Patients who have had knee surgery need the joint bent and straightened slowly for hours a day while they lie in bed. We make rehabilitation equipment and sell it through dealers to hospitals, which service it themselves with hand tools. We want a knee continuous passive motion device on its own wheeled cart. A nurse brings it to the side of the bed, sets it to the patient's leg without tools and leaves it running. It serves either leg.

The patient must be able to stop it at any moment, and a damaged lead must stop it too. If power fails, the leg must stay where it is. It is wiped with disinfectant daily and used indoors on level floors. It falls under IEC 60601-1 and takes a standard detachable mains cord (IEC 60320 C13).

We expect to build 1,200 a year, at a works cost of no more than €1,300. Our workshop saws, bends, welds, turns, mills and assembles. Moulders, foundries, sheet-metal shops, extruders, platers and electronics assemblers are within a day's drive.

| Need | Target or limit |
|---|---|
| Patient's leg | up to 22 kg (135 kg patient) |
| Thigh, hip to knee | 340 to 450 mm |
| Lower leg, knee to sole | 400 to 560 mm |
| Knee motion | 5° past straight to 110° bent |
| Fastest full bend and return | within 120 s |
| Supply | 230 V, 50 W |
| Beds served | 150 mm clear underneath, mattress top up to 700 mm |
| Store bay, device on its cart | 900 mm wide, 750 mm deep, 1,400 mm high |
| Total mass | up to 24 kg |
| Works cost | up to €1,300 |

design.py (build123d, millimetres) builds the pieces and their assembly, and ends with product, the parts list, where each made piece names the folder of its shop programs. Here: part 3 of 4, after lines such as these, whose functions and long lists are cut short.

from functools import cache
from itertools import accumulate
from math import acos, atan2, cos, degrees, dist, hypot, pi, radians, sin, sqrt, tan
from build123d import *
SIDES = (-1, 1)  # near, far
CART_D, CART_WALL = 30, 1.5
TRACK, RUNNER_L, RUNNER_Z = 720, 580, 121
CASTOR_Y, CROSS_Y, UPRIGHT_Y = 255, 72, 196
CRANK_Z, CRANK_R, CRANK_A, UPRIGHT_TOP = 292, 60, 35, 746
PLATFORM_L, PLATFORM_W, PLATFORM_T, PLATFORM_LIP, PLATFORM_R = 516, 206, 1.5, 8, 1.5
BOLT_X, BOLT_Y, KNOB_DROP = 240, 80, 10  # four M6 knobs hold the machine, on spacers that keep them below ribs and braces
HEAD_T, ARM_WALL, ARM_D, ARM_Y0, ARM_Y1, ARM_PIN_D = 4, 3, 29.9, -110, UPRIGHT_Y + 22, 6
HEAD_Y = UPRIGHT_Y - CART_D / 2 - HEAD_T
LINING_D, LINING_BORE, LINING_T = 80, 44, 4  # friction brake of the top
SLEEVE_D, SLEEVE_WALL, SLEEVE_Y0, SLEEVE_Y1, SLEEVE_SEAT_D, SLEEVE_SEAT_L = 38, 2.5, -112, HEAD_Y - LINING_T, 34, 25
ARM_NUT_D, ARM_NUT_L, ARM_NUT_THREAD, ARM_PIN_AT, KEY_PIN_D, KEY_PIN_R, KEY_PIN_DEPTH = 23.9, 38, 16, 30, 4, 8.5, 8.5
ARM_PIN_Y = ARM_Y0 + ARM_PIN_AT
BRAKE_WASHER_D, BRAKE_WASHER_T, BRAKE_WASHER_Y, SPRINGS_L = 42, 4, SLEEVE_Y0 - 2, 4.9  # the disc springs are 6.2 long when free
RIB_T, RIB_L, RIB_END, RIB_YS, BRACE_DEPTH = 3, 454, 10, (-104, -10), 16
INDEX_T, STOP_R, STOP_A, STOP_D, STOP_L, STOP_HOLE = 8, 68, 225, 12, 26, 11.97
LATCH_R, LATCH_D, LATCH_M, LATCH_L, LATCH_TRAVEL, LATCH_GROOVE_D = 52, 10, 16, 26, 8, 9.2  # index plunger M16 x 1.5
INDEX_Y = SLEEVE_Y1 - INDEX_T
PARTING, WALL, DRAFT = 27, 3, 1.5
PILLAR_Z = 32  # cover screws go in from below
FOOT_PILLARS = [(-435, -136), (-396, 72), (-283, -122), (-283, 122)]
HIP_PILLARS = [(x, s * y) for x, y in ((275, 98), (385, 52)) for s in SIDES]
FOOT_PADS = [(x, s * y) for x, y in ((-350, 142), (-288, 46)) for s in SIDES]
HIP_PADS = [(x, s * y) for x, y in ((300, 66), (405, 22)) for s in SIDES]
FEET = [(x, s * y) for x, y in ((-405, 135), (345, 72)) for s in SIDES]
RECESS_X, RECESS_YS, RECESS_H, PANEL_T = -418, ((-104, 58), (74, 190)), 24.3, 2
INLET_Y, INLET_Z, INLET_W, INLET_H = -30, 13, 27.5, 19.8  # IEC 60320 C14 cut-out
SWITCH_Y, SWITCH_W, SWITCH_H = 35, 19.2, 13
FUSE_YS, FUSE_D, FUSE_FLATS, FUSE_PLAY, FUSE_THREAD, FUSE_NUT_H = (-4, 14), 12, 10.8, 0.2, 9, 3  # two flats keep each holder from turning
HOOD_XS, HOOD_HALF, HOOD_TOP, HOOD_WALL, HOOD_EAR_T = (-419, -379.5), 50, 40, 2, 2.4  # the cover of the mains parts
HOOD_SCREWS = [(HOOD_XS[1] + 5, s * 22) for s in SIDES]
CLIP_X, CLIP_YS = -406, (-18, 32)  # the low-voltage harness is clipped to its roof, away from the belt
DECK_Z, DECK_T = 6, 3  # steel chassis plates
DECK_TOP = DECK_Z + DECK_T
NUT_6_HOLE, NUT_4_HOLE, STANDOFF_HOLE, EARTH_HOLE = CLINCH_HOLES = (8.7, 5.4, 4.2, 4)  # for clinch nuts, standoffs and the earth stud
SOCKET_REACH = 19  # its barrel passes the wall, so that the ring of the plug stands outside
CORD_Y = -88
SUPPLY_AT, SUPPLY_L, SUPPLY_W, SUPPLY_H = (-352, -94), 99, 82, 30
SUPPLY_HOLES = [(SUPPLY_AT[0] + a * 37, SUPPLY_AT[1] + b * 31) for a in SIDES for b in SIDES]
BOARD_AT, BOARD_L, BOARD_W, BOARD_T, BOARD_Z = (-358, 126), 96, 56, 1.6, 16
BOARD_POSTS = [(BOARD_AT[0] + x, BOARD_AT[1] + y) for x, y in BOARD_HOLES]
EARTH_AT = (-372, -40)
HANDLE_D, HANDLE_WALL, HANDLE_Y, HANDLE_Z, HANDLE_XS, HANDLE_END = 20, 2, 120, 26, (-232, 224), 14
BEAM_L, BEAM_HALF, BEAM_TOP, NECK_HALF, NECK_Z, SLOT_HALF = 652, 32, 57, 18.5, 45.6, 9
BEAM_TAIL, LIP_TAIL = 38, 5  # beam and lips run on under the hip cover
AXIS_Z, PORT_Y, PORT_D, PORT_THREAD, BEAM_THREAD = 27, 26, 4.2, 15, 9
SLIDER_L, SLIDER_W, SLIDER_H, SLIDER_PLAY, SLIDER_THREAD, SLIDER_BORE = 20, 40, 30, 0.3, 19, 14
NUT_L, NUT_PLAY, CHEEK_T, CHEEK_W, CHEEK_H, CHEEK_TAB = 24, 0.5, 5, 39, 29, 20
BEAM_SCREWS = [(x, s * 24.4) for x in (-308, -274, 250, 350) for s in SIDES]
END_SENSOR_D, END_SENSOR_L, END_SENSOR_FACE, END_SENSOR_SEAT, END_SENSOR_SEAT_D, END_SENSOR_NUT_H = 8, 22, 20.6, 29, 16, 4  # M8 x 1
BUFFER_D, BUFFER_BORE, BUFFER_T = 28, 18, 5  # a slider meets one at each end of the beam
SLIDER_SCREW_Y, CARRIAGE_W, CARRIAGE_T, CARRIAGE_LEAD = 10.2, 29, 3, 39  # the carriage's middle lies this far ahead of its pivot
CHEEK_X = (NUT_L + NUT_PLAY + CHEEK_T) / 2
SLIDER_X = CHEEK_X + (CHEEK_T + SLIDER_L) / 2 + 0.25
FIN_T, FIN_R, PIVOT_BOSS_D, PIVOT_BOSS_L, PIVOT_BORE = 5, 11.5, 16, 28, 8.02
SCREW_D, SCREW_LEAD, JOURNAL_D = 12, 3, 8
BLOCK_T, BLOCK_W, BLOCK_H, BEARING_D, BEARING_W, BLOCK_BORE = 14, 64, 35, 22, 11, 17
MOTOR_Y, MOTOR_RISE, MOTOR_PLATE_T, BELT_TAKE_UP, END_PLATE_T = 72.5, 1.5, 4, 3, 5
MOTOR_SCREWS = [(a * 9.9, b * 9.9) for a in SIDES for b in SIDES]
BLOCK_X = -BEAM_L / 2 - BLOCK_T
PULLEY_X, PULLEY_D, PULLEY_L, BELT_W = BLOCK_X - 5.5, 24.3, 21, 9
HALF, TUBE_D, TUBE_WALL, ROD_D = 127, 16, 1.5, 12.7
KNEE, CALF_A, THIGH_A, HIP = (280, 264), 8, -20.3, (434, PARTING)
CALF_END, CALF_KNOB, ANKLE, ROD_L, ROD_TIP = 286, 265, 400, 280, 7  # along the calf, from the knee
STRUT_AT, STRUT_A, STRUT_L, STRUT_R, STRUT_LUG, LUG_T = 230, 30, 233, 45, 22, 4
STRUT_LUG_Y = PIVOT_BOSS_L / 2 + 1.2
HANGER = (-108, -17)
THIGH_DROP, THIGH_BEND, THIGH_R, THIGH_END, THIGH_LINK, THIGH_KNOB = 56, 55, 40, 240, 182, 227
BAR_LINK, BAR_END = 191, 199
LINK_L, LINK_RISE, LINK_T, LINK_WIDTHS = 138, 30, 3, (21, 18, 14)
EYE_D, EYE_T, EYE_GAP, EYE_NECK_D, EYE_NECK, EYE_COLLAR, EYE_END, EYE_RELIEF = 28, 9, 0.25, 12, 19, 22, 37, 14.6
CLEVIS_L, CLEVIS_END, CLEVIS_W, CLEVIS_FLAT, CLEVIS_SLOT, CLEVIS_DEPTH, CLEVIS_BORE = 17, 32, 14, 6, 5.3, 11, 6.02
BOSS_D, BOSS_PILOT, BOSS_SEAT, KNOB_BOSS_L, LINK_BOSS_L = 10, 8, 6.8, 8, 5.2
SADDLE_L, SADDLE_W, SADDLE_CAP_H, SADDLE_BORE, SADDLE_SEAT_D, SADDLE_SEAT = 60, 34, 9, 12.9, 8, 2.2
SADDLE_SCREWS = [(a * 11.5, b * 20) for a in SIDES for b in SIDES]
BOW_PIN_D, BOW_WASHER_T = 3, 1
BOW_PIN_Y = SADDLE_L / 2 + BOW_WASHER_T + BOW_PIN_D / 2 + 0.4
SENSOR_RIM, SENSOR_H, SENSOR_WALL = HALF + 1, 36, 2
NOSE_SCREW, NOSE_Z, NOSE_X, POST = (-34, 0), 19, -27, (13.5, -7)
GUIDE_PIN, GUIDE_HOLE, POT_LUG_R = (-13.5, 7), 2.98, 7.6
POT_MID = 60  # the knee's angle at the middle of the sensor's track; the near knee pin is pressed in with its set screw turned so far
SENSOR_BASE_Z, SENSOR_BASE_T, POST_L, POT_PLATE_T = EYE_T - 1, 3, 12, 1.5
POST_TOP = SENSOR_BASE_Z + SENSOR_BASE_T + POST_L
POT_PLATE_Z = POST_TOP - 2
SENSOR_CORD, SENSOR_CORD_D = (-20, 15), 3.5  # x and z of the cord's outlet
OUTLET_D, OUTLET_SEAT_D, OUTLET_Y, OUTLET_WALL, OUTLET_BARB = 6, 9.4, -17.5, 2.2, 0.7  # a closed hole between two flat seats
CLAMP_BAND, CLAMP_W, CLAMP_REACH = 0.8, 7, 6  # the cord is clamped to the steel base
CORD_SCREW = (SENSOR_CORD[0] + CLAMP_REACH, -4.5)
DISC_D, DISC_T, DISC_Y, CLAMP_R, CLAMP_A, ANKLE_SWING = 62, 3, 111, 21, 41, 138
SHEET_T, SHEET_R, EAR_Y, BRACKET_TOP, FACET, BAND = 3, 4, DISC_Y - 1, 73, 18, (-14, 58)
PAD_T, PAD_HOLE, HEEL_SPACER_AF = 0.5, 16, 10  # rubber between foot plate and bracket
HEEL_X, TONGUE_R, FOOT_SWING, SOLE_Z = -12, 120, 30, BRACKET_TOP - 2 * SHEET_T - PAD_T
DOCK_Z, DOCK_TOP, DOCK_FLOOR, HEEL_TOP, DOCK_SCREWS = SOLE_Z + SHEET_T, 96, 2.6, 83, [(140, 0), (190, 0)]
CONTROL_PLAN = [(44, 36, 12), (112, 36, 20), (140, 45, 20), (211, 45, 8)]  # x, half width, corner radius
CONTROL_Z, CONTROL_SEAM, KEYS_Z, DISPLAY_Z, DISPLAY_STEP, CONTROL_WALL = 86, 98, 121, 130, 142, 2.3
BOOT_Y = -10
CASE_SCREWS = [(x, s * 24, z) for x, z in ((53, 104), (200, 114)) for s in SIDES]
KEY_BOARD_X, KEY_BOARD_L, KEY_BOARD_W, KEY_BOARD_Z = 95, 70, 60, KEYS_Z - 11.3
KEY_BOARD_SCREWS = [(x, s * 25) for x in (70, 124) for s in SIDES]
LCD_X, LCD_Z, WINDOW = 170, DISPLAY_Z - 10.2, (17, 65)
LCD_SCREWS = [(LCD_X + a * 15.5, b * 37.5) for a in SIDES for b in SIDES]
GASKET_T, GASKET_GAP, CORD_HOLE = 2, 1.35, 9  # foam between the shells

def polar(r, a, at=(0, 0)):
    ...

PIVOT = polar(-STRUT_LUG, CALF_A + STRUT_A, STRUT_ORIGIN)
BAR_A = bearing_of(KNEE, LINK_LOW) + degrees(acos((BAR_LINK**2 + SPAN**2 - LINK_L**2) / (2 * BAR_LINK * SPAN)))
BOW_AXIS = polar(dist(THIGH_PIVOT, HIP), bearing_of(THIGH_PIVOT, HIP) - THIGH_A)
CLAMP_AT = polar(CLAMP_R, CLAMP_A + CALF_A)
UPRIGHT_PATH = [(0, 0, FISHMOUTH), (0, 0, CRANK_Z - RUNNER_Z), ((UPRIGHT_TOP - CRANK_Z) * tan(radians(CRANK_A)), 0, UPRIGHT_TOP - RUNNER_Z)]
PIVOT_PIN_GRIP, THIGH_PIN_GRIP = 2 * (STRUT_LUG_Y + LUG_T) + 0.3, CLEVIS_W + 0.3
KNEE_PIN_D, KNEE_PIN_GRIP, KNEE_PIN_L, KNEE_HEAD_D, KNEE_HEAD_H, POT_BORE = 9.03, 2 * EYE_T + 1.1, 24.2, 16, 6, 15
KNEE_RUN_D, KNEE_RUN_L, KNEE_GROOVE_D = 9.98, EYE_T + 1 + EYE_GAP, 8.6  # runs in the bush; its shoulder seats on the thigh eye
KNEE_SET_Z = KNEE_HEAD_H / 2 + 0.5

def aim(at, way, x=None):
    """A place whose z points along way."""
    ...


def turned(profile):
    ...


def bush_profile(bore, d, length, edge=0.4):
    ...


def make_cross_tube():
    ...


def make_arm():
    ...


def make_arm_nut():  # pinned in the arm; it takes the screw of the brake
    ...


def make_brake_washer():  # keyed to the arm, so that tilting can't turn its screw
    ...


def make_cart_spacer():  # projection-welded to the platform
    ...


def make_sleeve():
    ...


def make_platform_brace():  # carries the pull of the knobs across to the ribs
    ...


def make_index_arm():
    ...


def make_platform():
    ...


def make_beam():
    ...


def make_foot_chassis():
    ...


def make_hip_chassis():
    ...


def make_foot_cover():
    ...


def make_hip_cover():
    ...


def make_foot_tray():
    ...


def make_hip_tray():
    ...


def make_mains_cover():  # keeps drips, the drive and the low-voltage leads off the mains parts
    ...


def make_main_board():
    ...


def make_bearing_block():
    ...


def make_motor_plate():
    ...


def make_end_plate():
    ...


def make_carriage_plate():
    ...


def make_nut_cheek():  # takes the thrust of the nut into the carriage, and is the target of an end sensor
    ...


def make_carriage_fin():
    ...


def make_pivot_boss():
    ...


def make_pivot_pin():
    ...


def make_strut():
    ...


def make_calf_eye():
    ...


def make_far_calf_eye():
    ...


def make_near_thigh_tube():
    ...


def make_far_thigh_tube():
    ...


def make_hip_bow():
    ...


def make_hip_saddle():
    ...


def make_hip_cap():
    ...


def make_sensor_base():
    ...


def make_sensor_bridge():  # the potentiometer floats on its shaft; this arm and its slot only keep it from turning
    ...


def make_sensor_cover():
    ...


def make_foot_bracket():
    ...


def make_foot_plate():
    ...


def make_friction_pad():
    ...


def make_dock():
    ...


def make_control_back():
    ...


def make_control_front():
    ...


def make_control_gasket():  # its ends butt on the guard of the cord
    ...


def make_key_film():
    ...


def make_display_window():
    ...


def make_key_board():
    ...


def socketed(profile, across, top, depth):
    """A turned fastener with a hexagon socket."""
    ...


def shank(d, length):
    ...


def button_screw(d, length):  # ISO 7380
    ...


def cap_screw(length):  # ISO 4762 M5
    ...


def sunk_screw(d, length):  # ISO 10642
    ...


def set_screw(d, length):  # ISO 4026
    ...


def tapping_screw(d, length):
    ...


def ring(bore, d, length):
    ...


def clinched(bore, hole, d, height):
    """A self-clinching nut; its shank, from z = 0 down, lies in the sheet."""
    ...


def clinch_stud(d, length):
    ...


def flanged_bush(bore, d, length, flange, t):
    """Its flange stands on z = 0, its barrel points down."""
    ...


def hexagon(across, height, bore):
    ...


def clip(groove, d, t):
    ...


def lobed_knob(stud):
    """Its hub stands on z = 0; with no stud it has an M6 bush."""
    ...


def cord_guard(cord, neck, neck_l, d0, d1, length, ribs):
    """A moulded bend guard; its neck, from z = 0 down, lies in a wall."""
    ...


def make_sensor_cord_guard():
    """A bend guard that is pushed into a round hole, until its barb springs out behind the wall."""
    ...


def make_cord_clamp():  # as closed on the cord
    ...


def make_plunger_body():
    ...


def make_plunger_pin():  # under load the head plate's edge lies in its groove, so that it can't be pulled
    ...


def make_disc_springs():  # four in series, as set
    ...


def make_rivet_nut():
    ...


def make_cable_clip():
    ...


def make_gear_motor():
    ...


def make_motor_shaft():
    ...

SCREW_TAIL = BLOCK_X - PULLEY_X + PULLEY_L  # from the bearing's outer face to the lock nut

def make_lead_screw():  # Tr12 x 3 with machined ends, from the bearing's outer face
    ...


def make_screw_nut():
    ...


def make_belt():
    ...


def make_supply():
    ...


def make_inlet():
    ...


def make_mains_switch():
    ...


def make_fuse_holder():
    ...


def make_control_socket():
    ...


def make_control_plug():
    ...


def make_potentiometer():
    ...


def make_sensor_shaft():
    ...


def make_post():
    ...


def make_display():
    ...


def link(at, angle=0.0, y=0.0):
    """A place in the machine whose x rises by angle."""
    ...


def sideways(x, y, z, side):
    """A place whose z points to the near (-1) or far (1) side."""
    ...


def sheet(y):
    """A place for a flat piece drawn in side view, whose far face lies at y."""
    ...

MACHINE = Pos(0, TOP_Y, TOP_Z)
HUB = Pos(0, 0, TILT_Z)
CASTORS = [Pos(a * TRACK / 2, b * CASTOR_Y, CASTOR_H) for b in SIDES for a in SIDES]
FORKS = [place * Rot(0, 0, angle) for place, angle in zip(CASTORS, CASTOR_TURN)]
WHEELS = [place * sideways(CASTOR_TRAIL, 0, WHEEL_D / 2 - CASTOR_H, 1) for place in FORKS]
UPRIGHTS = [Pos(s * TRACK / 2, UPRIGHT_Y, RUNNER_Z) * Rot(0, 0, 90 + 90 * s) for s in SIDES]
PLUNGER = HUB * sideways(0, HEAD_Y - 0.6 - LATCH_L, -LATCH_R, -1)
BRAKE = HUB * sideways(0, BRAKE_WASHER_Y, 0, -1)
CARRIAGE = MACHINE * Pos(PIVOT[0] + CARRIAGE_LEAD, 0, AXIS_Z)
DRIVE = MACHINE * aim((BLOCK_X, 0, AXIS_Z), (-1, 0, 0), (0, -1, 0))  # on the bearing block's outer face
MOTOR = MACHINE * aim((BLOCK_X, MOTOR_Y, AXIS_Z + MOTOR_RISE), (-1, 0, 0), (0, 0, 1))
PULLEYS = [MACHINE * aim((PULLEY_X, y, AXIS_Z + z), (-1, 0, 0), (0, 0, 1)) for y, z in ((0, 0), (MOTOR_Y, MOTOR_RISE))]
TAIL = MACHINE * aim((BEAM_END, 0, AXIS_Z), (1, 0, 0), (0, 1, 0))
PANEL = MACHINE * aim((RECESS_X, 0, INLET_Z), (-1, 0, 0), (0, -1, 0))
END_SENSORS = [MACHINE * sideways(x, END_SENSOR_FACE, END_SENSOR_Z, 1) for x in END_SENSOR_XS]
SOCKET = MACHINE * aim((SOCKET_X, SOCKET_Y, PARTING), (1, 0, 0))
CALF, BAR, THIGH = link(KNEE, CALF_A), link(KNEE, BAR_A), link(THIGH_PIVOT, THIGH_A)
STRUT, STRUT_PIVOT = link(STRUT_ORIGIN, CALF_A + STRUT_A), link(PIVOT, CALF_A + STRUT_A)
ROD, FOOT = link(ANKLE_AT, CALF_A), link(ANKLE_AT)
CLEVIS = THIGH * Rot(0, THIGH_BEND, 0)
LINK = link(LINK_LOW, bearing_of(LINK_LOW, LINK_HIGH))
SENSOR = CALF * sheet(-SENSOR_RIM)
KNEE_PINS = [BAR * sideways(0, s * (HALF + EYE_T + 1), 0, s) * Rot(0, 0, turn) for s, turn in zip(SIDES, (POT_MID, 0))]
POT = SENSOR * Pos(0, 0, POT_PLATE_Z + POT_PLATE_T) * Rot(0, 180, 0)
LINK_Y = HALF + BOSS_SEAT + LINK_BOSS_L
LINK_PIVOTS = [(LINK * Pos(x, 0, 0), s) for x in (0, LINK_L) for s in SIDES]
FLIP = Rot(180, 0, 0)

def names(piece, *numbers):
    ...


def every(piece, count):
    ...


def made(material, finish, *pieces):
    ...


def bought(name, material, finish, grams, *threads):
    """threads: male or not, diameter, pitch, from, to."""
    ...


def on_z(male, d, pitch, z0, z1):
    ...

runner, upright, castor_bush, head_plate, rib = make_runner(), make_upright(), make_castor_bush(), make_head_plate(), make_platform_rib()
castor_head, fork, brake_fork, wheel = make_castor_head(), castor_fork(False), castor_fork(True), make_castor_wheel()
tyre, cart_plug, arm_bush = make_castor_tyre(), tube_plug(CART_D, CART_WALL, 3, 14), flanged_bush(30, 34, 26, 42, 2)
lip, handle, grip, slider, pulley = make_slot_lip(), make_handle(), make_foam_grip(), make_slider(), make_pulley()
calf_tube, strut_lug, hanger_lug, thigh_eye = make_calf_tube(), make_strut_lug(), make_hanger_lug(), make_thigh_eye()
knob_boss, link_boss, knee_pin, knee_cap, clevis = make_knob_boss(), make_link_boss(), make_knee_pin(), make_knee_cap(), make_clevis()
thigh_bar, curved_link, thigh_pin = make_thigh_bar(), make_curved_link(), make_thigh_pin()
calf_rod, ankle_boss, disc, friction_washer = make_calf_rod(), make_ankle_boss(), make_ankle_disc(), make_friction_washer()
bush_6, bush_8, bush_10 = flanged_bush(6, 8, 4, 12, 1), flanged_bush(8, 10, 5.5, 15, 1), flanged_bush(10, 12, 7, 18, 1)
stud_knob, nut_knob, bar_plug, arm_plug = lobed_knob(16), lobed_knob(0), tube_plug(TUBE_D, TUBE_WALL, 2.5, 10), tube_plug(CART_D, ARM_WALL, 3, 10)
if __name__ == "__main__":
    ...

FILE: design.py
    link_screw = socketed(shank(5, 5) + [(2.5, 0), (3, 0), (3, 4.2), (5.3, 4.2), (5.3, 5), (4.4, 6.2), (2.5, 7), (0, 7)], 3, 7, 2)
    m3x5, m3x6, m3x8, m4x10, m4x16, m4x30 = (button_screw(d, n) for d, n in ((3, 5), (3, 6), (3, 8), (4, 10), (4, 16), (4, 30)))
    m5x6, m5x20, m6x35, m5x16, m5x30 = button_screw(5, 6), button_screw(5, 20), button_screw(6, 35), cap_screw(16), cap_screw(30)
    cart_knob, knob_spacer = lobed_knob(25), ring(6.4, 10, KNOB_DROP)
    grub, cover_screw, case_screw, board_screw = set_screw(4, 6), tapping_screw(4.2, 16), tapping_screw(2.9, 13), tapping_screw(2.2, 6.5)
    clinch_nut, saddle_nut = clinched(6, NUT_6_HOLE, 11, 4), clinched(4, NUT_4_HOLE, 7.9, 2)
    brace, cheek, rivet_nut, fuse_holder, cable_clip = make_platform_brace(), make_nut_cheek(), make_rivet_nut(), make_fuse_holder(), make_cable_clip()

    m3_washer, toothed_washer, bow_washer, earth_tag = ring(3.2, 7, 0.5), ring(5.3, 10, 0.6), ring(13, 19, BOW_WASHER_T), ring(4.3, 8, 0.8)
    rubber_foot = turned([(0, 0), (0, -2), (8.4, -2), (10, 0)])
    bow_pin, standoff, cart_spacer, handle_spacer = ring(1.8, BOW_PIN_D, 18), ring(3, STANDOFF_HOLE, BOARD_Z - DECK_Z), make_cart_spacer(), ring(5.3, 10, 6)
    shim, circlip, thigh_clip, clamp_spacer, washer = ring(10.2, 16, 0.4), clip(KNEE_GROOVE_D, 13.5, 1), clip(5, 11, 0.7), ring(6.4, 10, 18), ring(5.3, 10, 1)
    m3x10, m3_nut, case_plug = sunk_screw(3, 10), hexagon(5.5, 4, 3), turned([(0, 0), (3.9, 0), (3.9, 3.5), (3.2, 4), (0, 4)])
    cable_bush = flanged_bush(14.3, HANDLE_D - 2 * HANDLE_WALL + 0.08, 6, 18, 1)
    buffer, fuse_nut = ring(BUFFER_BORE, BUFFER_D, BUFFER_T), hexagon(14, FUSE_NUT_H, FUSE_D)
    end_sensor, end_sensor_nut = turned(bush_profile(0, END_SENSOR_D, END_SENSOR_L, 0.5)), hexagon(13, END_SENSOR_NUT_H, END_SENSOR_D)
    brake_screw = socketed(shank(10, 25) + [(5, 0), (8, 0), (8, 10), (0, 10)], 8, 10, 5)
    block_screws = list(zip(SIDES, (MOTOR_PLATE_T + 0.6, MOTOR_PLATE_T + 1.4)))
    bolts = [(a * BOLT_X, b * BOLT_Y) for a in SIDES for b in SIDES]
    handle_screws = [(x, s * HANDLE_Y) for x in HANDLE_XS for s in SIDES]
    handle_x = sum(HANDLE_XS) / 2

    assembly = Compound(children=[
        *[Pos(s * TRACK / 2, 0, RUNNER_Z) * runner for s in SIDES],  # Runner
        Pos(0, CROSS_Y, RUNNER_Z) * make_cross_tube(),  # Cross tube-1
        *[place * upright for place in UPRIGHTS],  # Upright
        *[place * castor_bush for place in CASTORS],  # Castor bush
        *[HUB * sheet(y) * head_plate for y in (HEAD_Y + HEAD_T, HEAD_Y + CART_D + 2 * HEAD_T)],  # Head plate
        HUB * make_arm(),  # Arm-1
        *[place * castor_head for place in CASTORS[:2]],  # Castor head
        *[place * fork for place in FORKS[:2]],  # Castor fork
        *[place * wheel for place in WHEELS[:2]],  # Castor wheel
        *[place * tyre for place in WHEELS[:2]],  # Castor tyre
        *[place * castor_head for place in CASTORS[2:]],  # Brake castor head
        *[place * brake_fork for place in FORKS[2:]],  # Brake castor fork
        *[place * wheel for place in WHEELS[2:]],  # Brake castor wheel
        *[place * tyre for place in WHEELS[2:]],  # Brake castor tyre
        *[sideways(a * TRACK / 2, b * RUNNER_L / 2, RUNNER_Z, b) * cart_plug for b in SIDES for a in SIDES],  # Tube plug
        *[place * Pos(UPRIGHT_PATH[-1]) * Rot(0, CRANK_A, 0) * cart_plug for place in UPRIGHTS],  # Tube plug
        HUB * sideways(0, ARM_Y0 + ARM_NUT_L, 0, -1) * make_arm_nut(),  # Arm nut-1
        HUB * sideways(0, ARM_Y0 + KEY_PIN_DEPTH, KEY_PIN_R, -1) * ring(2.4, KEY_PIN_D, 16),  # Key pin-1
        BRAKE * make_brake_washer(),  # Brake washer-1
        BRAKE * Pos(0, 0, BRAKE_WASHER_T) * make_disc_springs(),  # Brake springs-1
        BRAKE * Pos(0, 0, BRAKE_WASHER_T + SPRINGS_L) * brake_screw,  # Brake screw, thread lock-1
        HUB * sideways(0, SLEEVE_Y1, 0, 1) * ring(LINING_BORE, LINING_D, LINING_T),  # Brake lining-1
        HUB * aim((-14, ARM_PIN_Y, 0), (1, 0, 0)) * ring(3.6, ARM_PIN_D, 28),  # Arm pin-1
        HUB * sideways(0, ARM_Y1, 0, 1) * arm_plug,  # Arm plug-1
        MACHINE * make_platform(),  # Platform-1
        *[HUB * sheet(y) * rib for y in RIB_YS],  # Platform rib
        *[MACHINE * aim((s * RIB_L / 2, 0, -PLATFORM_T), (s, 0, 0), (0, s, 0)) * brace for s in SIDES],  # Platform brace
        HUB * make_sleeve(),  # Sleeve-1
        HUB * sheet(INDEX_Y + INDEX_T) * make_index_arm(),  # Index arm-1
        HUB * sheet(HEAD_Y + HEAD_T) * Pos(polar(STOP_R, STOP_A)) * turned(bush_profile(0, STOP_D, STOP_L)),  # Stop pin-1
        *[HUB * sideways(0, y, 0, s) * arm_bush for y, s in zip((SLEEVE_Y0, SLEEVE_Y1), SIDES)],  # Arm bush
        PLUNGER * make_plunger_body(),  # Plunger body-1
        PLUNGER * make_plunger_pin(),  # Plunger pin-1
        HUB * sideways(0, INDEX_Y, -LATCH_R, -1) * hexagon(24, 8, LATCH_M),  # Plunger nut-1
        *[MACHINE * Pos(x, y, -PLATFORM_T - KNOB_DROP) * knob_spacer for x, y in bolts],  # Cart knob spacer
        *[MACHINE * Pos(x, y, -PLATFORM_T - KNOB_DROP) * FLIP * cart_knob for x, y in bolts],  # Cart knob
        *[MACHINE * Pos(x, y, 0) * cart_spacer for x, y in bolts],  # Cart spacer
        *[MACHINE * Pos(x, y, DECK_TOP) * clinch_nut for x, y in bolts],  # Clinch nut

        MACHINE * make_beam(),  # Beam-1
        *[MACHINE * Pos(LIP_TAIL / 2, 0, BEAM_TOP) * Rot(0, 0, 90 - 90 * s) * lip for s in SIDES],  # Slot lip
        MACHINE * Pos(0, 0, DECK_Z) * make_foot_chassis(),  # Foot chassis-1
        MACHINE * Pos(0, 0, DECK_Z) * make_hip_chassis(),  # Hip chassis-1
        *[MACHINE * Pos(x, y, DECK_Z) * FLIP * m4x10 for x, y in BEAM_SCREWS],  # Beam screw, thread lock
        *[MACHINE * Pos(handle_x, s * HANDLE_Y, HANDLE_Z) * handle for s in SIDES],  # Handle
        *[MACHINE * Pos(handle_x, s * HANDLE_Y, HANDLE_Z) * grip for s in SIDES],  # Foam grip
        *[MACHINE * Pos(x, y, DECK_TOP) * handle_spacer for x, y in handle_screws],  # Handle spacer
        *[MACHINE * Pos(x, y, DECK_Z) * FLIP * m5x20 for x, y in handle_screws],  # Handle screw
        *[MACHINE * Pos(x, y, HANDLE_Z - HANDLE_D / 2) * rivet_nut for x, y in handle_screws],  # Handle nut
        *[MACHINE * aim((x + e * HANDLE_END, s * HANDLE_Y, HANDLE_Z), (e, 0, 0)) * cable_bush for s in SIDES for x, e in zip(HANDLE_XS, SIDES)],  # Cable bush
        MACHINE * make_foot_tray(),  # Foot tray-1
        MACHINE * make_hip_tray(),  # Hip tray-1
        MACHINE * make_foot_cover(),  # Foot cover-1
        MACHINE * make_hip_cover(),  # Hip cover-1
        *[MACHINE * Pos(x, y, DECK_Z - WALL) * FLIP * m3_washer for x, y in FOOT_PADS + HIP_PADS],  # Tray washer
        *[MACHINE * Pos(x, y, DECK_Z - WALL - 0.5) * FLIP * m3x8 for x, y in FOOT_PADS + HIP_PADS],  # Tray screw
        *[MACHINE * Pos(x, y, PILLAR_Z - WALL) * FLIP * cover_screw for x, y in FOOT_PILLARS + HIP_PILLARS],  # Cover screw
        *[MACHINE * Pos(x, y, 0) * rubber_foot for x, y in FEET],  # Rubber foot
        MACHINE * Pos(*SUPPLY_AT, DECK_TOP) * make_supply(),  # Power supply-1
        *[MACHINE * Pos(x, y, DECK_Z) * FLIP * m3x5 for x, y in SUPPLY_HOLES],  # Supply screw
        *[MACHINE * Pos(x, y, DECK_Z) * standoff for x, y in BOARD_POSTS],  # Board standoff
        MACHINE * Pos(*BOARD_AT, BOARD_Z) * make_main_board(),  # Main board-1
        *[MACHINE * Pos(x, y, BOARD_Z + BOARD_T) * m3x6 for x, y in BOARD_POSTS],  # Board screw
        MACHINE * Pos(*EARTH_AT, DECK_Z) * clinch_stud(4, 12),  # Earth stud-1
        *[MACHINE * Pos(*EARTH_AT, DECK_TOP + z) * earth_tag for z in (0, 0.8, 1.6)],  # Earth ring terminal
        MACHINE * Pos(*EARTH_AT, DECK_TOP + 2.4) * ring(4.1, 7.6, 0.9),  # Earth lock washer-1
        MACHINE * Pos(*EARTH_AT, DECK_TOP + 3.3) * hexagon(7, 3.2, 4),  # Earth nut-1
        MACHINE * make_mains_cover(),  # Mains cover-1
        *[MACHINE * Pos(x, y, DECK_TOP + HOOD_EAR_T) * m3x6 for x, y in HOOD_SCREWS],  # Mains cover screw
        *[MACHINE * Pos(CLIP_X, y, HOOD_TOP) * cable_clip for y in CLIP_YS],  # Cable clip
        PANEL * Pos(-INLET_Y, 0, 0) * make_inlet(),  # Mains inlet-1
        *[PANEL * Pos(-y, 0, 0) * fuse_holder for y in FUSE_YS],  # Fuse holder
        *[PANEL * Pos(-y, 0, -PANEL_T - 0.2 - FUSE_NUT_H) * Rot(0, 0, 30) * fuse_nut for y in FUSE_YS],  # Fuse holder nut
        PANEL * Pos(-SWITCH_Y, 0, 0) * make_mains_switch(),  # Mains switch-1
        SOCKET * make_control_socket(),  # Control socket-1
        SOCKET * Pos(0, 0, DECK_T) * hexagon(14, 2.5, 12),  # Socket nut-1
        SOCKET * Pos(0, 0, SOCKET_REACH) * make_control_plug(),  # Control plug-1
        MACHINE * aim((195.2, CORD_Y, PARTING), (-1, 0, 0)) * cord_guard(3.5, 7.9, 5.8, 11, 8, 12, 2),  # Cord grommet-1

        DRIVE * Pos(0, 0, -BLOCK_T) * make_bearing_block(),  # Bearing block-1
        DRIVE * Pos(0, 0, -BEARING_W) * ring(12.6, BEARING_D, BEARING_W),  # Bearing outer ring-1
        DRIVE * Pos(0, 0, -BEARING_W) * ring(JOURNAL_D, 12.5, BEARING_W),  # Bearing inner ring-1
        DRIVE * make_motor_plate(),  # Motor plate-1
        DRIVE * Pos(PORT_Y, 0, MOTOR_PLATE_T) * ring(5.3, 10, 0.8),  # Beam earth terminal-1
        *[DRIVE * Pos(s * PORT_Y, 0, z - 0.6) * toothed_washer for s, z in block_screws],  # Toothed washer
        *[DRIVE * Pos(s * PORT_Y, 0, z) * m5x30 for s, z in block_screws],  # Block screw
        TAIL * make_end_plate(),  # End plate-1
        TAIL * FLIP * bush_8,  # End bush-1
        *[TAIL * Pos(s * PORT_Y, 0, END_PLATE_T) * m5x16 for s in SIDES],  # End screw
        *[place * Pos(0, 0, -depth - BUFFER_T) * buffer for place, depth in ((DRIVE, BLOCK_T), (TAIL, 0))],  # End buffer
        *[place * end_sensor for place in END_SENSORS],  # End sensor
        *[place * Pos(0, 0, END_SENSOR_SEAT - END_SENSOR_FACE) * end_sensor_nut for place in END_SENSORS],  # End sensor nut
        MOTOR * make_gear_motor(),  # Gear motor-1
        MOTOR * make_motor_shaft(),  # Motor shaft-1
        *[MOTOR * Pos(x, y, MOTOR_PLATE_T) * m3x8 for x, y in MOTOR_SCREWS],  # Motor screw, thread lock
        MACHINE * aim((BLOCK_X, 0, AXIS_Z), (1, 0, 0), (0, 0, 1)) * make_lead_screw(),  # Lead screw-1
        DRIVE * ring(8.1, 12, BLOCK_X - PULLEY_X),  # Pulley spacer-1
        *[place * pulley for place in PULLEYS],  # Pulley
        *[place * aim((9, 0, 3.5), (1, 0, 0)) * grub for place in PULLEYS],  # Pulley set screw, thread lock
        DRIVE * Pos(0, 0, SCREW_TAIL) * hexagon(13, 9.2, 8),  # Lock nut-1
        DRIVE * Pos(0, 0, BLOCK_X - PULLEY_X + 10) * make_belt(),  # Belt-1
        CARRIAGE * make_screw_nut(),  # Lead screw nut-1
        *[CARRIAGE * Pos(s * SLIDER_X, 0, 0) * slider for s in SIDES],  # Slider
        CARRIAGE * Pos(0, 0, SLIDER_H / 2) * make_carriage_plate(),  # Carriage plate-1
        *[CARRIAGE * aim((s * CHEEK_X - CHEEK_T / 2, 0, 0), (1, 0, 0), (0, 1, 0)) * cheek for s in SIDES],  # Nut cheek
        *[CARRIAGE * Pos(a * SLIDER_X, b * SLIDER_SCREW_Y, SLIDER_H / 2 + CARRIAGE_T) * m4x16 for a in SIDES for b in SIDES],  # Slider screw
        link(PIVOT) * sheet(FIN_T / 2) * make_carriage_fin(),  # Carriage fin-1
        link(PIVOT) * sheet(PIVOT_BOSS_L / 2) * make_pivot_boss(),  # Pivot boss-1
        *[link(PIVOT) * sideways(0, s * PIVOT_BOSS_L / 2, 0, s) * bush_8 for s in SIDES],  # Pivot bush

        STRUT * make_strut(),  # Strut-1
        *[STRUT_PIVOT * sheet(s * (STRUT_LUG_Y + LUG_T / 2) + LUG_T / 2) * strut_lug for s in SIDES],  # Strut lug
        STRUT_PIVOT * sheet(-STRUT_LUG_Y - LUG_T) * make_pivot_pin(),  # Pivot pin-1
        STRUT_PIVOT * sideways(0, PIVOT_PIN_GRIP - STRUT_LUG_Y - LUG_T, 0, 1) * clip(6, 12, 0.7),  # Pivot clip-1
        *[CALF * Pos(0, s * HALF, 0) * calf_tube for s in SIDES],  # Calf tube
        CALF * Pos(0, -HALF, 0) * Rot(0, 0, 180) * make_calf_eye(),  # Calf eye-1
        CALF * Pos(0, HALF, 0) * Rot(0, 0, 180) * FLIP * make_far_calf_eye(),  # Far calf eye-1
        *[CALF * Pos(HANGER[0], s * HALF, HANGER[1]) * sheet(LUG_T / 2 - 0.5) * hanger_lug for s in SIDES],  # Hanger lug
        *[CALF * sideways(HANGER[0], s * HALF + LUG_T / 2 - 0.5, HANGER[1], 1) * bush_6 for s in SIDES],  # Hanger bush
        *[CALF * Pos(-CALF_KNOB, s * HALF, BOSS_SEAT) * knob_boss for s in SIDES],  # Knob boss
        *[THIGH * sideways(THIGH_KNOB, s * (HALF + BOSS_SEAT), -THIGH_DROP, s) * knob_boss for s in SIDES],  # Knob boss
        *[CALF * Pos(-CALF_KNOB, s * HALF, ROD_D / 2 + 16) * stud_knob for s in SIDES],  # Calf knob
        *[THIGH * sideways(THIGH_KNOB, s * (HALF + ROD_D / 2 + 16), -THIGH_DROP, s) * stud_knob for s in SIDES],  # Thigh knob
        *[CALF * sideways(0, s * (HALF + EYE_T), 0, s) * bush_10 for s in SIDES],  # Knee bush
        *[BAR * sideways(0, s * (HALF - EYE_GAP), 0, s) * shim for s in SIDES],  # Knee shim
        *[BAR * Pos(0, s * HALF, 0) * Rot(90 + 90 * s, 0, 0) * thigh_eye for s in SIDES],  # Thigh eye
        *[BAR * Pos(0, s * HALF, 0) * Rot(90 + 90 * s, 0, 0) * thigh_bar for s in SIDES],  # Thigh bar
        *[BAR * aim((BAR_END, s * HALF, 0), (1, 0, 0)) * bar_plug for s in SIDES],  # Bar plug
        *[place * knee_pin for place in KNEE_PINS],  # Knee pin
        *[place * Pos(0, 0, -KNEE_PIN_GRIP) * FLIP * circlip for place in KNEE_PINS],  # Knee circlip
        *[place * Pos(0, 0, -KNEE_PIN_GRIP) * FLIP * knee_cap for place in KNEE_PINS],  # Knee cap
        THIGH * Pos(0, -HALF, 0) * make_near_thigh_tube(),  # Near thigh tube-1
        THIGH * Pos(0, HALF, 0) * make_far_thigh_tube(),  # Far thigh tube-1
        *[CLEVIS * Pos(0, s * HALF, 0) * clevis for s in SIDES],  # Clevis
        *[THIGH * sideways(0, s * (HALF + CLEVIS_W / 2), 0, s) * thigh_pin for s in SIDES],  # Thigh pin
        *[THIGH * sideways(0, s * (HALF + CLEVIS_W / 2 - THIGH_PIN_GRIP), 0, -s) * Rot(0, 0, s * THIGH_BEND) * thigh_clip for s in SIDES],  # Thigh clip
        *[place * sideways(0, s * (HALF + BOSS_SEAT), 0, s) * link_boss for place, s in LINK_PIVOTS],  # Link boss
        *[place * sideways(0, s * (LINK_Y + 1.1), 0, -s) * bush_6 for place, s in LINK_PIVOTS],  # Link bush
        *[place * sideways(0, s * LINK_Y, 0, s) * link_screw for place, s in LINK_PIVOTS],  # Link screw, thread lock
        *[LINK * sheet(s * (LINK_Y + 1.1 + LINK_T / 2) + LINK_T / 2) * curved_link for s in SIDES],  # Curved link
        THIGH * make_hip_bow(),  # Hip bow-1
        *[THIGH * Pos(BOW_AXIS[0], s * BOW_PIN_Y, BOW_AXIS[1] - 9) * bow_pin for s in SIDES],  # Bow pin
        *[link(HIP) * sideways(0, s * (SADDLE_L / 2 + 0.2), 0, s) * bow_washer for s in SIDES],  # Bow washer
        link(HIP) * make_hip_saddle(),  # Hip saddle-1
        link(HIP) * FLIP * make_hip_cap(),  # Hip cap-1
        *[link(HIP) * Pos(x, y, SADDLE_CAP_H - SADDLE_SEAT) * m4x30 for x, y in SADDLE_SCREWS],  # Saddle screw, thread lock
        *[MACHINE * Pos(HIP[0] + x, y, DECK_Z) * FLIP * saddle_nut for x, y in SADDLE_SCREWS],  # Saddle nut

        SENSOR * Pos(0, 0, SENSOR_BASE_Z) * make_sensor_base(),  # Sensor base-1
        SENSOR * Pos(*POST, SENSOR_BASE_Z + SENSOR_BASE_T) * make_post(),  # Sensor post-1
        SENSOR * Pos(*GUIDE_PIN, SENSOR_BASE_Z) * turned(bush_profile(0, 3, 16, 0.3)),  # Sensor pin-1
        SENSOR * Pos(0, 0, POT_PLATE_Z) * make_sensor_bridge(),  # Sensor bridge-1
        POT * make_potentiometer(),  # Potentiometer-1
        POT * Pos(0, 0, POT_PLATE_T) * hexagon(10, 2, 7),  # Potentiometer nut-1
        POT * Rot(0, 0, CALF_A - BAR_A - POT_MID) * make_sensor_shaft(),  # Potentiometer shaft-1
        KNEE_PINS[0] * aim((0, 7.5, KNEE_SET_Z), (0, 1, 0)) * set_screw(3, 6),  # Sensor set screw, thread lock-1
        SENSOR * make_sensor_cover(),  # Sensor cover-1
        SENSOR * Pos(*POST, POST_TOP + SENSOR_WALL) * m3x8,  # Sensor cover screw-1
        SENSOR * Pos(*NOSE_SCREW, SENSOR_BASE_Z + SENSOR_BASE_T + SENSOR_WALL) * m3x5,  # Nose screw-1
        SENSOR * aim((SENSOR_CORD[0], OUTLET_Y, SENSOR_CORD[1]), (0, -1, 0)) * make_sensor_cord_guard(),  # Sensor cord guard-1
        SENSOR * Pos(*CORD_SCREW, SENSOR_BASE_Z + SENSOR_BASE_T) * make_cord_clamp(),  # Cord clamp-1
        SENSOR * Pos(*CORD_SCREW, SENSOR_BASE_Z + SENSOR_BASE_T + 2 * CLAMP_BAND) * m3x5,  # Cord clamp screw, thread lock-1

        *[ROD * Pos(0, s * HALF, 0) * Rot(90 - 90 * s, 0, 0) * calf_rod for s in SIDES],  # Calf rod
        *[ROD * sideways(0, s * (DISC_Y - 4.2), 0, s) * ankle_boss for s in SIDES],  # Ankle boss
        *[ROD * sheet(s * (DISC_Y + DISC_T / 2) + DISC_T / 2) * disc for s in SIDES],  # Ankle disc
        *[FOOT * sheet(s * (EAR_Y + 0.5) + 0.5) * Rot(0, 0, CLAMP_A + CALF_A) * friction_washer for s in SIDES],  # Friction washer
        *[ROD * sideways(0, s * (DISC_Y - 4.2), 0, -s) * washer for s in SIDES],  # Ankle washer
        *[ROD * sideways(0, s * (DISC_Y - 5.2), 0, -s) * m5x6 for s in SIDES],  # Ankle screw, thread lock
        FOOT * make_foot_bracket(),  # Foot bracket-1
        *[FOOT * sideways(CLAMP_AT[0], s * (EAR_Y - SHEET_T), CLAMP_AT[1], -s) * m6x35 for s in SIDES],  # Clamp screw, thread lock
        *[FOOT * sideways(CLAMP_AT[0], s * (DISC_Y + DISC_T), CLAMP_AT[1], s) * clamp_spacer for s in SIDES],  # Clamp spacer
        *[FOOT * sideways(CLAMP_AT[0], s * (DISC_Y + DISC_T + 18), CLAMP_AT[1], s) * nut_knob for s in SIDES],  # Ankle knob
        FOOT * Pos(0, 0, SOLE_Z) * make_foot_plate(),  # Foot plate-1
        FOOT * Pos(HEEL_X, 0, SOLE_Z) * clinch_stud(6, 30),  # Heel stud-1
        FOOT * Pos(0, 0, DOCK_Z) * make_friction_pad(),  # Friction pad-1
        FOOT * Pos(HEEL_X, 0, BRACKET_TOP) * hexagon(HEEL_SPACER_AF, 15, 6.4),  # Heel spacer-1
        FOOT * Pos(HEEL_X, 0, BRACKET_TOP + 15) * nut_knob,  # Heel knob-1
        FOOT * make_dock(),  # Dock-1
        *[FOOT * Pos(x, y, SOLE_Z) * FLIP * m3x10 for x, y in DOCK_SCREWS],  # Dock screw
        *[FOOT * Pos(x, y, DOCK_Z + DOCK_FLOOR) * m3_nut for x, y in DOCK_SCREWS],  # Dock nut
        FOOT * make_control_back(),  # Control back-1
        FOOT * make_control_front(),  # Control front-1
        FOOT * Pos(KEY_BOARD_X, 0, KEY_BOARD_Z) * make_key_board(),  # Key board-1
        FOOT * Pos(LCD_X, 0, LCD_Z) * make_display(),  # Display-1
        FOOT * Pos(0, 0, KEYS_Z) * make_key_film(),  # Key film-1
        FOOT * Pos(0, 0, DISPLAY_Z) * make_display_window(),  # Display window-1
        *[FOOT * Pos(x, y, KEY_BOARD_Z) * FLIP * board_screw for x, y in KEY_BOARD_SCREWS],  # Control board screw
        *[FOOT * Pos(x, y, LCD_Z - BOARD_T) * FLIP * board_screw for x, y in LCD_SCREWS],  # Control board screw
        *[FOOT * Pos(x, y, z - CONTROL_WALL) * FLIP * case_screw for x, y, z in CASE_SCREWS],  # Case screw

        *[FOOT * Pos(x, y, CONTROL_Z + 0.5) * case_plug for x, y, _ in CASE_SCREWS],  # Case plug
        FOOT * Pos(0, 0, CONTROL_SEAM) * make_control_gasket(),  # Control gasket-1
        FOOT * aim((CONTROL_PLAN[0][0] - 0.1, BOOT_Y, CONTROL_SEAM), (-1, 0, 0)) * cord_guard(4.5, CORD_HOLE + 1, 3.9, 16, 12, 38, 6),  # Control cord guard-1
    ])


    STEEL, STRONG_STEEL, ALLOY, STAINLESS = "mild steel S235", "structural steel S355", "aluminium 5052-H32", "stainless steel 303"
    GREEN, BEIGE, GREY, CHARCOAL = "#7fbfa8", "#a39d8c", "#8e8c88 paint", "#38383a plastic"
    X, Y, Z = (1, 0, 0), (0, 1, 0), (0, 0, 1)
    FOOTWARD, NEAR, DOWN = (-1, 0, 0), (0, -1, 0), (0, 0, -1)
    OUT, IN, HANDS = (NEAR, Y), (Y, NEAR), ("near", "far")
    CASTOR = "swivel castor 75 x 24 with stem M10 x 25, 60 kg"
    BRAKE_CASTOR = "swivel castor 75 x 24 with stem M10 x 25 and total-lock brake, 60 kg"
    PLUNGER_UNIT, SCREW_SET = "index plunger M16x1.5, pin 10 with groove 9.2 x 4.8, travel 8", "lead screw set Tr12 x 3 with machined ends and block nut"
    MOTOR_UNIT = "planetary DC gear motor 36 mm, 24 V 30 W, 200 rpm, 0.9 N m, with two-channel Hall encoder"
    POT_UNIT = "conductive plastic potentiometer 16 mm, 10k linear, 300 degrees, bush M7, with locating lug and nut"
    THRUST_BEARING = "double-row angular contact ball bearing 30/8-2RS, 8 x 22 x 11"
    SOCKET_UNIT = "panel socket M12x1, 8-pole, 30 V 2 A, barrel 31 long, with nut"
    FUSE_UNIT = "touch-proof panel fuse holder 250 V, bush M12x1 with two flats 10.8, with nut and 5 x 20 fuse T 1 A"
    END_SENSOR_UNIT = "inductive proximity sensor M8x1 x 22, flush, range 2 mm, PNP, normally closed, 10 to 30 V 10 mA, with nut and lead"
    castors = [[f"{kind} {part}-{n}" for part in ("head", "fork", "wheel", "tyre")] for kind in ("Castor", "Brake castor") for n in (1, 2)]
    standard = {
        "Plunger nut": "ISO4035 M16x1.5", "Brake screw, thread lock": "ISO4762 M10x25", "Clinch nut": "CLINCH M6", "Beam screw, thread lock": "ISO7380 M4x10",
        "Handle screw": "ISO7380 M5x20", "Tray screw": "ISO7380 M3x8", "Tray washer": "ISO7089 M3", "Cover screw": "TAPPING 4.2x16", "Rubber foot": "FOOT 20x2",
        "Supply screw": "ISO7380 M3x5", "Board standoff": "STANDOFF M3x10", "Board screw": "ISO7380 M3x6", "Earth stud": "STUD M4x12", "Earth nut": "ISO4032 M4",
        "Mains cover screw": "ISO7380 M3x6", "Block screw": "ISO4762 M5x30", "End screw": "ISO4762 M5x16",
        "Motor screw, thread lock": "ISO7380 M3x8", "Pulley set screw, thread lock": "ISO4026 M4x6", "Lock nut": "ISO7040 M8", "Slider screw": "ISO7380 M4x16",
        "Pivot clip": "DIN6799 6", "Thigh clip": "DIN6799 5", "Saddle screw, thread lock": "ISO7380 M4x30", "Saddle nut": "CLINCH M4",
        "Sensor set screw, thread lock": "ISO4026 M3x6", "Sensor pin": "ISO2338 3x16", "Sensor cover screw": "ISO7380 M3x8", "Nose screw": "ISO7380 M3x5",
        "Cord clamp screw, thread lock": "ISO7380 M3x5",
        "Ankle washer": "ISO7089 M5", "Ankle screw, thread lock": "ISO7380 M5x6", "Clamp screw, thread lock": "ISO7380 M6x35", "Heel stud": "STUD M6x30",
        "Dock screw": "ISO10642 M3x10", "Dock nut": "ISO10511 M3", "Control board screw": "TAPPING 2.2x6.5", "Case screw": "TAPPING 2.9x13"}
    pieces = {
        **made(STEEL, GREY, "Runner", "Cross tube", "Upright", "Castor bush", "Head plate", "Arm", "Platform", "Platform rib", "Platform brace", "Sleeve", "Index arm",
               "Cart spacer"),
        **made(STEEL, "zinc steel", "Foot chassis", "Hip chassis", "Motor plate", "End plate", "Sensor bridge", "Arm nut", "Brake washer"),
        **made(STRONG_STEEL, "chrome", "Carriage fin", "Nut cheek", "Strut", "Calf tube", "Near thigh tube", "Far thigh tube", "Hip bow",
               "Calf eye", "Far calf eye", "Thigh eye", "Calf rod"),
        **made(STEEL, "chrome", "Carriage plate", "Pivot boss", "Strut lug", "Hanger lug", "Knob boss", "Thigh bar",
               "Clevis", "Link boss", "Sensor base", "Ankle boss", "Ankle disc"),
        **made(STEEL, "black paint", "Curved link"),
        **made(STAINLESS, "stainless", "Pivot pin", "Thigh pin", "Knee pin"),
        **made("aluminium 6063-T6", "#b4ada3 anodised aluminium", "Beam", "Handle"),
        **made("aluminium 6061-T6", "aluminium", "Bearing block"),
        **made(ALLOY, GREEN + " paint", "Foot bracket", "Foot plate"),
        **made("acetal (POM)", "black plastic", "Slider", "Hip saddle", "Hip cap", "Knee cap"),
        **made("ABS V0", GREEN + " plastic", "Foot cover", "Hip cover", "Sensor cover"),
        **made("ABS V0", BEIGE + " plastic", "Foot tray", "Hip tray", "Dock", "Mains cover"),
        **made("ABS", CHARCOAL, "Control back", "Control front"),
        **made("rubber EPDM", "black rubber", "Slot lip"),
        **made("foam", "black rubber", "Foam grip", "Control gasket"),
        **made("rubber NBR", "light grey rubber", "Friction washer", "Friction pad"),
        **made("PET", "#cfe3dc plastic", "Key film"),
        **made("PC", "clear", "Display window"),
        **made("FR4", "green plastic", "Main board", "Key board"),
        **{piece: {"bought": name} for piece, name in standard.items()},
        "Castor head": bought(CASTOR, "steel", "zinc steel", 63, on_z(True, 10, 1.5, 0, 25)),
        "Castor fork": bought(CASTOR, "steel", "zinc steel", 126),
        "Castor wheel": bought(CASTOR, "PP", "#9a9a9e plastic", 36),
        "Castor tyre": bought(CASTOR, "TPE", "#55554f rubber", 48),
        "Brake castor head": bought(BRAKE_CASTOR, "steel", "zinc steel", 63, on_z(True, 10, 1.5, 0, 25)),
        "Brake castor fork": bought(BRAKE_CASTOR, "steel", "zinc steel", 156),
        "Brake castor wheel": bought(BRAKE_CASTOR, "PP", "#9a9a9e plastic", 36),
        "Brake castor tyre": bought(BRAKE_CASTOR, "TPE", "#55554f rubber", 48),
        "Tube plug": bought("ribbed tube plug for round tube 30 x 1.5", "LDPE", "black plastic", 4),
        "Arm plug": bought("ribbed tube plug for round tube 30 x 3", "LDPE", "black plastic", 3),
        "Bar plug": bought("ribbed tube plug for round tube 16 x 1.5", "LDPE", "black plastic", 1),
        "Cable bush": bought("open cable bush for a 16 mm hole", "nylon", "black plastic", 0.3),
        "Brake springs": bought("stack of 4 disc springs in series, DIN 2093 A 20 x 10.2 x 1.1, free 6.2, 1460 N at 4.9", "spring steel", "blackened steel", 8),
        "Brake lining": bought("friction disc 80 x 44 x 4, dry brake lining, friction 0.4", "phenolic friction lining", "dark grey plastic", 26),
        "Key pin": bought("spring pin ISO 8752 4 x 16", "spring steel", "blackened steel", 1),
        "Bearing outer ring": bought(THRUST_BEARING, "bearing steel", "steel", 15),
        "Bearing inner ring": bought(THRUST_BEARING, "bearing steel", "steel", 5),
        "Toothed washer": bought("serrated lock washer M5, DIN 6798 A, 5.3 x 10 x 0.6", "spring steel", "zinc steel", 0.3),
        "Beam earth terminal": bought("ring terminal M5, 0.75 mm2", "tinned copper", "tin", 0.4),
        "Arm pin": bought("spring pin ISO 8752 6 x 28", "spring steel", "blackened steel", 3.5),
        "Bow pin": bought("spring pin ISO 8752 3 x 18", "spring steel", "blackened steel", 0.6),
        "Bow washer": bought("shim washer DIN 988 13 x 19 x 1", "steel", "zinc steel", 1.2),
        "Stop pin": bought("dowel pin ISO 8734 12 x 26", "hardened steel", "steel", 23),
        "Handle nut": bought("blind rivet nut M5, flat head, sheet 0.5-3", "steel", "zinc steel", 2, on_z(False, 5, 0.8, 4.3, 9.8)),
        "Cable clip": bought("self-adhesive cable clip 17 x 16", "nylon", "white plastic", 0.8),
        "Case plug": bought("blanking plug for a 7 mm hole", "silicone", "black rubber", 0.2),
        "Earth lock washer": bought("spring lock washer M4, DIN 127 B, 4.1 x 7.6 x 0.9", "spring steel", "zinc steel", 0.2),
        "Arm bush": bought("flanged plain bush 30 x 34 x 26", "bearing polymer", "dark grey plastic", 9),
        **{piece: bought("flanged plain bush 8 x 10 x 5.5", "bearing polymer", "dark grey plastic", 0.4) for piece in ("End bush", "Pivot bush")},
        **{piece: bought("flanged plain bush 6 x 8 x 4", "bearing polymer", "dark grey plastic", 0.2) for piece in ("Hanger bush", "Link bush")},
        "Knee bush": bought("flanged plain bush 10 x 12 x 7", "bearing polymer", "dark grey plastic", 0.6),
        "Knee shim": bought("thrust washer 10 x 16 x 0.4", "PTFE", "white plastic", 0.1),
        "Knee circlip": {**bought("circlip DIN 471 9 x 1", "spring steel", "blackened steel", 0.4), "flexible": True},
        "Plunger body": bought(PLUNGER_UNIT, "steel", "zinc steel", 38, on_z(True, LATCH_M, 1.5, 0, -LATCH_L)),
        "Plunger pin": bought(PLUNGER_UNIT, "hardened steel with nylon knob", "black plastic", 38),
        "Handle spacer": bought("round spacer 5.3 x 10 x 6", "steel", "zinc steel", 3),
        "Cart knob spacer": bought("round spacer 6.4 x 10 x 10", "steel", "zinc steel", 4),
        "Cart knob": bought("lobed knob 32 with stud M6 x 25", "nylon and steel", "black plastic", 18, on_z(True, 6, 1, 0, -25)),
        "Pulley spacer": bought("round spacer 8.1 x 12 x 5.5", "steel", "zinc steel", 3),
        "Clamp spacer": bought("round spacer 6.4 x 10 x 18", "brass", "chrome", 7),
        "Heel spacer": bought("hexagon spacer 6.4 x 10 AF x 15", "brass", "chrome", 7),
        "Power supply": bought("enclosed medical power supply 24 V 50 W, 2.2 A, 99 x 82 x 30, IEC 60601-1, 2 x MOPP, 4 kV, patient leakage under 0.1 mA, with terminal cover",
                               "aluminium", "aluminium", 230,
                               *[(False, 3, 0.5, (x - SUPPLY_AT[0], y - SUPPLY_AT[1], 0), (x - SUPPLY_AT[0], y - SUPPLY_AT[1], 3.5)) for x, y in SUPPLY_HOLES]),
        "Earth ring terminal": bought("ring terminal M4, 0.75 mm2", "tinned copper", "tin", 0.3),
        "Mains inlet": bought("IEC appliance inlet C14, 10 A, snap-in, 2 mm panel", "nylon", "black plastic", 10),
        "Fuse holder": bought(FUSE_UNIT, "nylon", "black plastic", 6, on_z(True, FUSE_D, 1, 0, -FUSE_THREAD)),
        "Fuse holder nut": bought(FUSE_UNIT, "nylon", "black plastic", 0.3, on_z(False, FUSE_D, 1, 0, FUSE_NUT_H)),
        "Mains switch": bought("snap-in rocker switch, 2-pole, 250 V 6 A, 19.2 x 13", "nylon", "black plastic", 5),
        "Control socket": bought(SOCKET_UNIT, "brass", "nickel", 18, on_z(True, 12, 1, 0, SOCKET_REACH + 12)),
        "Socket nut": bought(SOCKET_UNIT, "brass", "nickel", 1.2, on_z(False, 12, 1, 0, 2.5)),
        "Control plug": bought("cable plug M12x1, 8-pole, 30 V 2 A, with bend guard", "nylon", "black plastic", 18, on_z(False, 12, 1, 6.5, 12)),
        "Cord grommet": bought("strain relief grommet for 4 mm cord", "PVC rubber", "black rubber", 1),
        "Sensor cord guard": bought("push-in bend guard for 3.5 mm cord, hole 6, wall 2.2", "PVC rubber", "black rubber", 1),
        "Cord clamp": bought("P-clip 3.2 mm, band 7 wide, M3, which grips a 3.5 mm cord", "nylon", "black plastic", 0.2),
        "Control cord guard": bought("strain relief bend guard for 4.5 mm cord", "PVC rubber", "black rubber", 5),
        "Gear motor": bought(MOTOR_UNIT, "steel", "zinc steel", 410, *[(False, 3, 0.5, (x, y, 0), (x, y, -7)) for x, y in MOTOR_SCREWS]),
        "Motor shaft": bought(MOTOR_UNIT, "steel", "steel", 11),
        "Lead screw": bought(SCREW_SET, "steel C45", "steel", 517, on_z(True, 8, 1.25, -SCREW_TAIL + 1, -SCREW_TAIL - 11)),
        "Lead screw nut": bought(SCREW_SET, "bronze", "bronze", 145),
        "End buffer": bought("self-adhesive buffer ring 18 x 28 x 5, 70 Shore A", "rubber NBR", "black rubber", 2),
        "End sensor": bought(END_SENSOR_UNIT, "brass", "nickel", 6, on_z(True, END_SENSOR_D, 1, 0, END_SENSOR_L)),
        "End sensor nut": bought(END_SENSOR_UNIT, "brass", "nickel", 3, on_z(False, END_SENSOR_D, 1, 0, END_SENSOR_NUT_H)),
        "Pulley": bought("timing pulley HTD 5M, 16 teeth, 9 wide, bore 8", "aluminium", "aluminium", 22, (False, 4, 0.7, (4, 0, 3.5), (10, 0, 3.5))),
        "Belt": bought("timing belt HTD 5M, 225 long, 9 wide", "neoprene rubber", "black rubber", 8),
        **{piece: bought("lobed knob 32 with brass-tipped stud M6 x 16", "nylon and steel", "black plastic", 16, on_z(True, 6, 1, 0, -16)) for piece in ("Calf knob", "Thigh knob")},
        **{piece: bought("lobed knob 32 with M6 bush", "nylon and brass", "black plastic", 14, on_z(False, 6, 1, 0, 13)) for piece in ("Ankle knob", "Heel knob")},
        "Link screw, thread lock": bought("button-head shoulder screw 6 x 4.2, M5", "stainless steel", "stainless", 3, on_z(True, 5, 0.8, 0, -5)),
        "Sensor post": bought("hexagon standoff M3 x 12, male and female, stud 3 long", "brass", "nickel", 2, on_z(True, 3, 0.5, 0, -SENSOR_BASE_T), on_z(False, 3, 0.5, POST_L, 3)),
        "Potentiometer": bought(POT_UNIT, "steel", "zinc steel", 6, on_z(True, 7, 0.75, 0, 6.5)),
        "Potentiometer nut": bought(POT_UNIT, "steel", "zinc steel", 1, on_z(False, 7, 0.75, 0, 2)),
        "Potentiometer shaft": bought(POT_UNIT, "aluminium", "aluminium", 2),
        "Display": bought("LCD module of 16 x 2 characters, 80 x 36, 5 V 30 mA", "glass", "#9fb08c plastic", 30),
    }

    cart_frame = every("Runner", 2) + ["Cross tube-1", "Arm-1", "Arm nut-1", "Arm pin-1"] + every("Upright", 2) + every("Castor bush", 4) + every("Head plate", 2)
    cart_frame += every("Tube plug", 6) + ["Arm plug-1", "Key pin-1", "Brake washer-1", "Brake springs-1", "Brake screw, thread lock-1"]
    bodies = {
        "cart": cart_frame + [c[0] for c in castors],
        **{f"fork {n}": [c[1]] for n, c in enumerate(castors, 1)},
        **{f"wheel {n}": c[2:] for n, c in enumerate(castors, 1)},
        "base": [f"{piece}-1" for piece in ("Platform", "Sleeve", "Index arm", "Stop pin", "Plunger body", "Plunger nut", "Beam", "Foot chassis", "Hip chassis", "Foot tray",
                                            "Hip tray", "Foot cover", "Hip cover", "Power supply", "Main board", "Earth stud", "Earth lock washer", "Earth nut", "Mains inlet",
                                            "Mains switch", "Control socket", "Socket nut", "Control plug", "Cord grommet", "Bearing block", "Bearing outer ring",
                                            "Motor plate", "End plate", "End bush", "Gear motor", "Belt", "Hip saddle", "Hip cap", "Brake lining", "Mains cover", "Beam earth terminal")]
        + [c for piece in ("Platform rib", "Platform brace", "Arm bush", "Slot lip", "Handle", "Foam grip", "Cable clip", "Mains cover screw", "Fuse holder", "Fuse holder nut",
                           "Block screw", "Toothed washer", "End screw", "End buffer", "End sensor", "End sensor nut") for c in every(piece, 2)] + every("Earth ring terminal", 3)
        + [c for piece in ("Cart knob", "Cart knob spacer", "Cart spacer", "Clinch nut", "Handle spacer", "Handle screw", "Handle nut", "Rubber foot", "Supply screw", "Board standoff",
                           "Board screw", "Motor screw, thread lock", "Saddle screw, thread lock", "Saddle nut", "Cable bush") for c in every(piece, 4)]
        + [c for piece in ("Beam screw, thread lock", "Tray screw", "Tray washer", "Cover screw") for c in every(piece, 8)],
        "plunger": ["Plunger pin-1"],
        "motor shaft": ["Motor shaft-1", "Pulley-2", "Pulley set screw, thread lock-2"],
        "screw": ["Lead screw-1", "Bearing inner ring-1", "Pulley spacer-1", "Pulley-1", "Pulley set screw, thread lock-1", "Lock nut-1"],
        "carriage": ["Lead screw nut-1", "Carriage plate-1", "Carriage fin-1", "Pivot boss-1"] + every("Slider screw", 4)
        + [c for piece in ("Nut cheek", "Slider", "Pivot bush") for c in every(piece, 2)],
        "calf": [f"{piece}-1" for piece in ("Strut", "Pivot pin", "Pivot clip", "Sensor base", "Sensor bridge", "Potentiometer", "Potentiometer nut", "Sensor cover",
                                            "Sensor post", "Sensor pin", "Sensor cover screw", "Nose screw", "Sensor cord guard", "Cord clamp", "Cord clamp screw, thread lock",
                                            "Calf eye", "Far calf eye")]
        + [c for piece in ("Strut lug", "Calf tube", "Hanger lug", "Hanger bush", "Knob boss", "Calf knob", "Knee bush") for c in every(piece, 2)],
        "bow": ["Hip bow-1"] + every("Bow pin", 2) + every("Bow washer", 2),
        **{f"{hand} thigh": [f"{hand.capitalize()} thigh tube-1", f"Knob boss-{n + 2}"]
           + [f"{piece}-{n}" for piece in ("Clevis", "Thigh pin", "Thigh clip", "Thigh knob", "Link boss", "Link screw, thread lock")] for n, hand in enumerate(HANDS, 1)},
        **{f"{hand} bar": [f"{piece}-{n}" for piece in ("Thigh eye", "Thigh bar", "Bar plug", "Knee pin", "Knee circlip", "Knee cap", "Knee shim")]
           + [f"Link boss-{n + 2}", f"Link screw, thread lock-{n + 2}"] + ["Potentiometer shaft-1", "Sensor set screw, thread lock-1"] * (n == 1) for n, hand in enumerate(HANDS, 1)},
        **{f"{hand} link": [f"Curved link-{n}"] + names("Link bush", n, n + 2) for n, hand in enumerate(HANDS, 1)},
        **{f"{hand} rod": [f"{piece}-{n}" for piece in ("Calf rod", "Ankle boss", "Ankle disc", "Ankle washer", "Ankle screw, thread lock")] for n, hand in enumerate(HANDS, 1)},
        "bracket": ["Foot bracket-1"] + [c for piece in ("Friction washer", "Clamp screw, thread lock", "Clamp spacer", "Ankle knob") for c in every(piece, 2)],
        "sole": [f"{piece}-1" for piece in ("Foot plate", "Friction pad", "Heel stud", "Heel spacer", "Heel knob", "Dock", "Control back", "Control front", "Key board", "Display",
                                            "Key film", "Display window", "Control cord guard", "Control gasket")] + every("Dock screw", 2) + every("Dock nut", 2)
        + every("Control board screw", 8) + every("Case screw", 4) + every("Case plug", 4),
    }

    welds = [("Cross tube-1", "Runner-1"), ("Cross tube-1", "Runner-2"), ("Sleeve-1", "Index arm-1"), ("Carriage plate-1", "Carriage fin-1"), ("Carriage fin-1", "Pivot boss-1"),
             ("Calf eye-1", "Sensor base-1")] + [(spacer, "Platform-1") for spacer in every("Cart spacer", 4)]
    calf_eyes = ["Calf eye-1", "Far calf eye-1"]
    presses = [("Arm pin-1", "Arm-1"), ("Stop pin-1", "Index arm-1"), ("End bush-1", "End plate-1"), ("Heel stud-1", "Foot plate-1"),
               *[(f"Cable bush-{n}", f"Handle-{(n + 1) // 2}") for n in range(1, 5)], ("Earth stud-1", "Foot chassis-1"), ("Arm plug-1", "Arm-1"),
               ("Arm pin-1", "Arm nut-1"), ("Key pin-1", "Arm nut-1"), ("Sensor pin-1", "Sensor base-1")]
    presses += [(f"{piece}-{n}", seat) for piece, seat, numbers in (("Clinch nut", "Foot chassis-1", (1, 2)), ("Clinch nut", "Hip chassis-1", (3, 4)),
                                                                          ("Board standoff", "Foot chassis-1", (1, 2, 3, 4)), ("Saddle nut", "Hip chassis-1", (1, 2, 3, 4)),
                                                                          ("Case plug", "Control back-1", (1, 2, 3, 4))) for n in numbers]
    crimps = [(f"Handle nut-{n}", f"Handle-{2 - n % 2}") for n in range(1, 5)]  # rivet nuts, set by pulling their collar up inside the tube
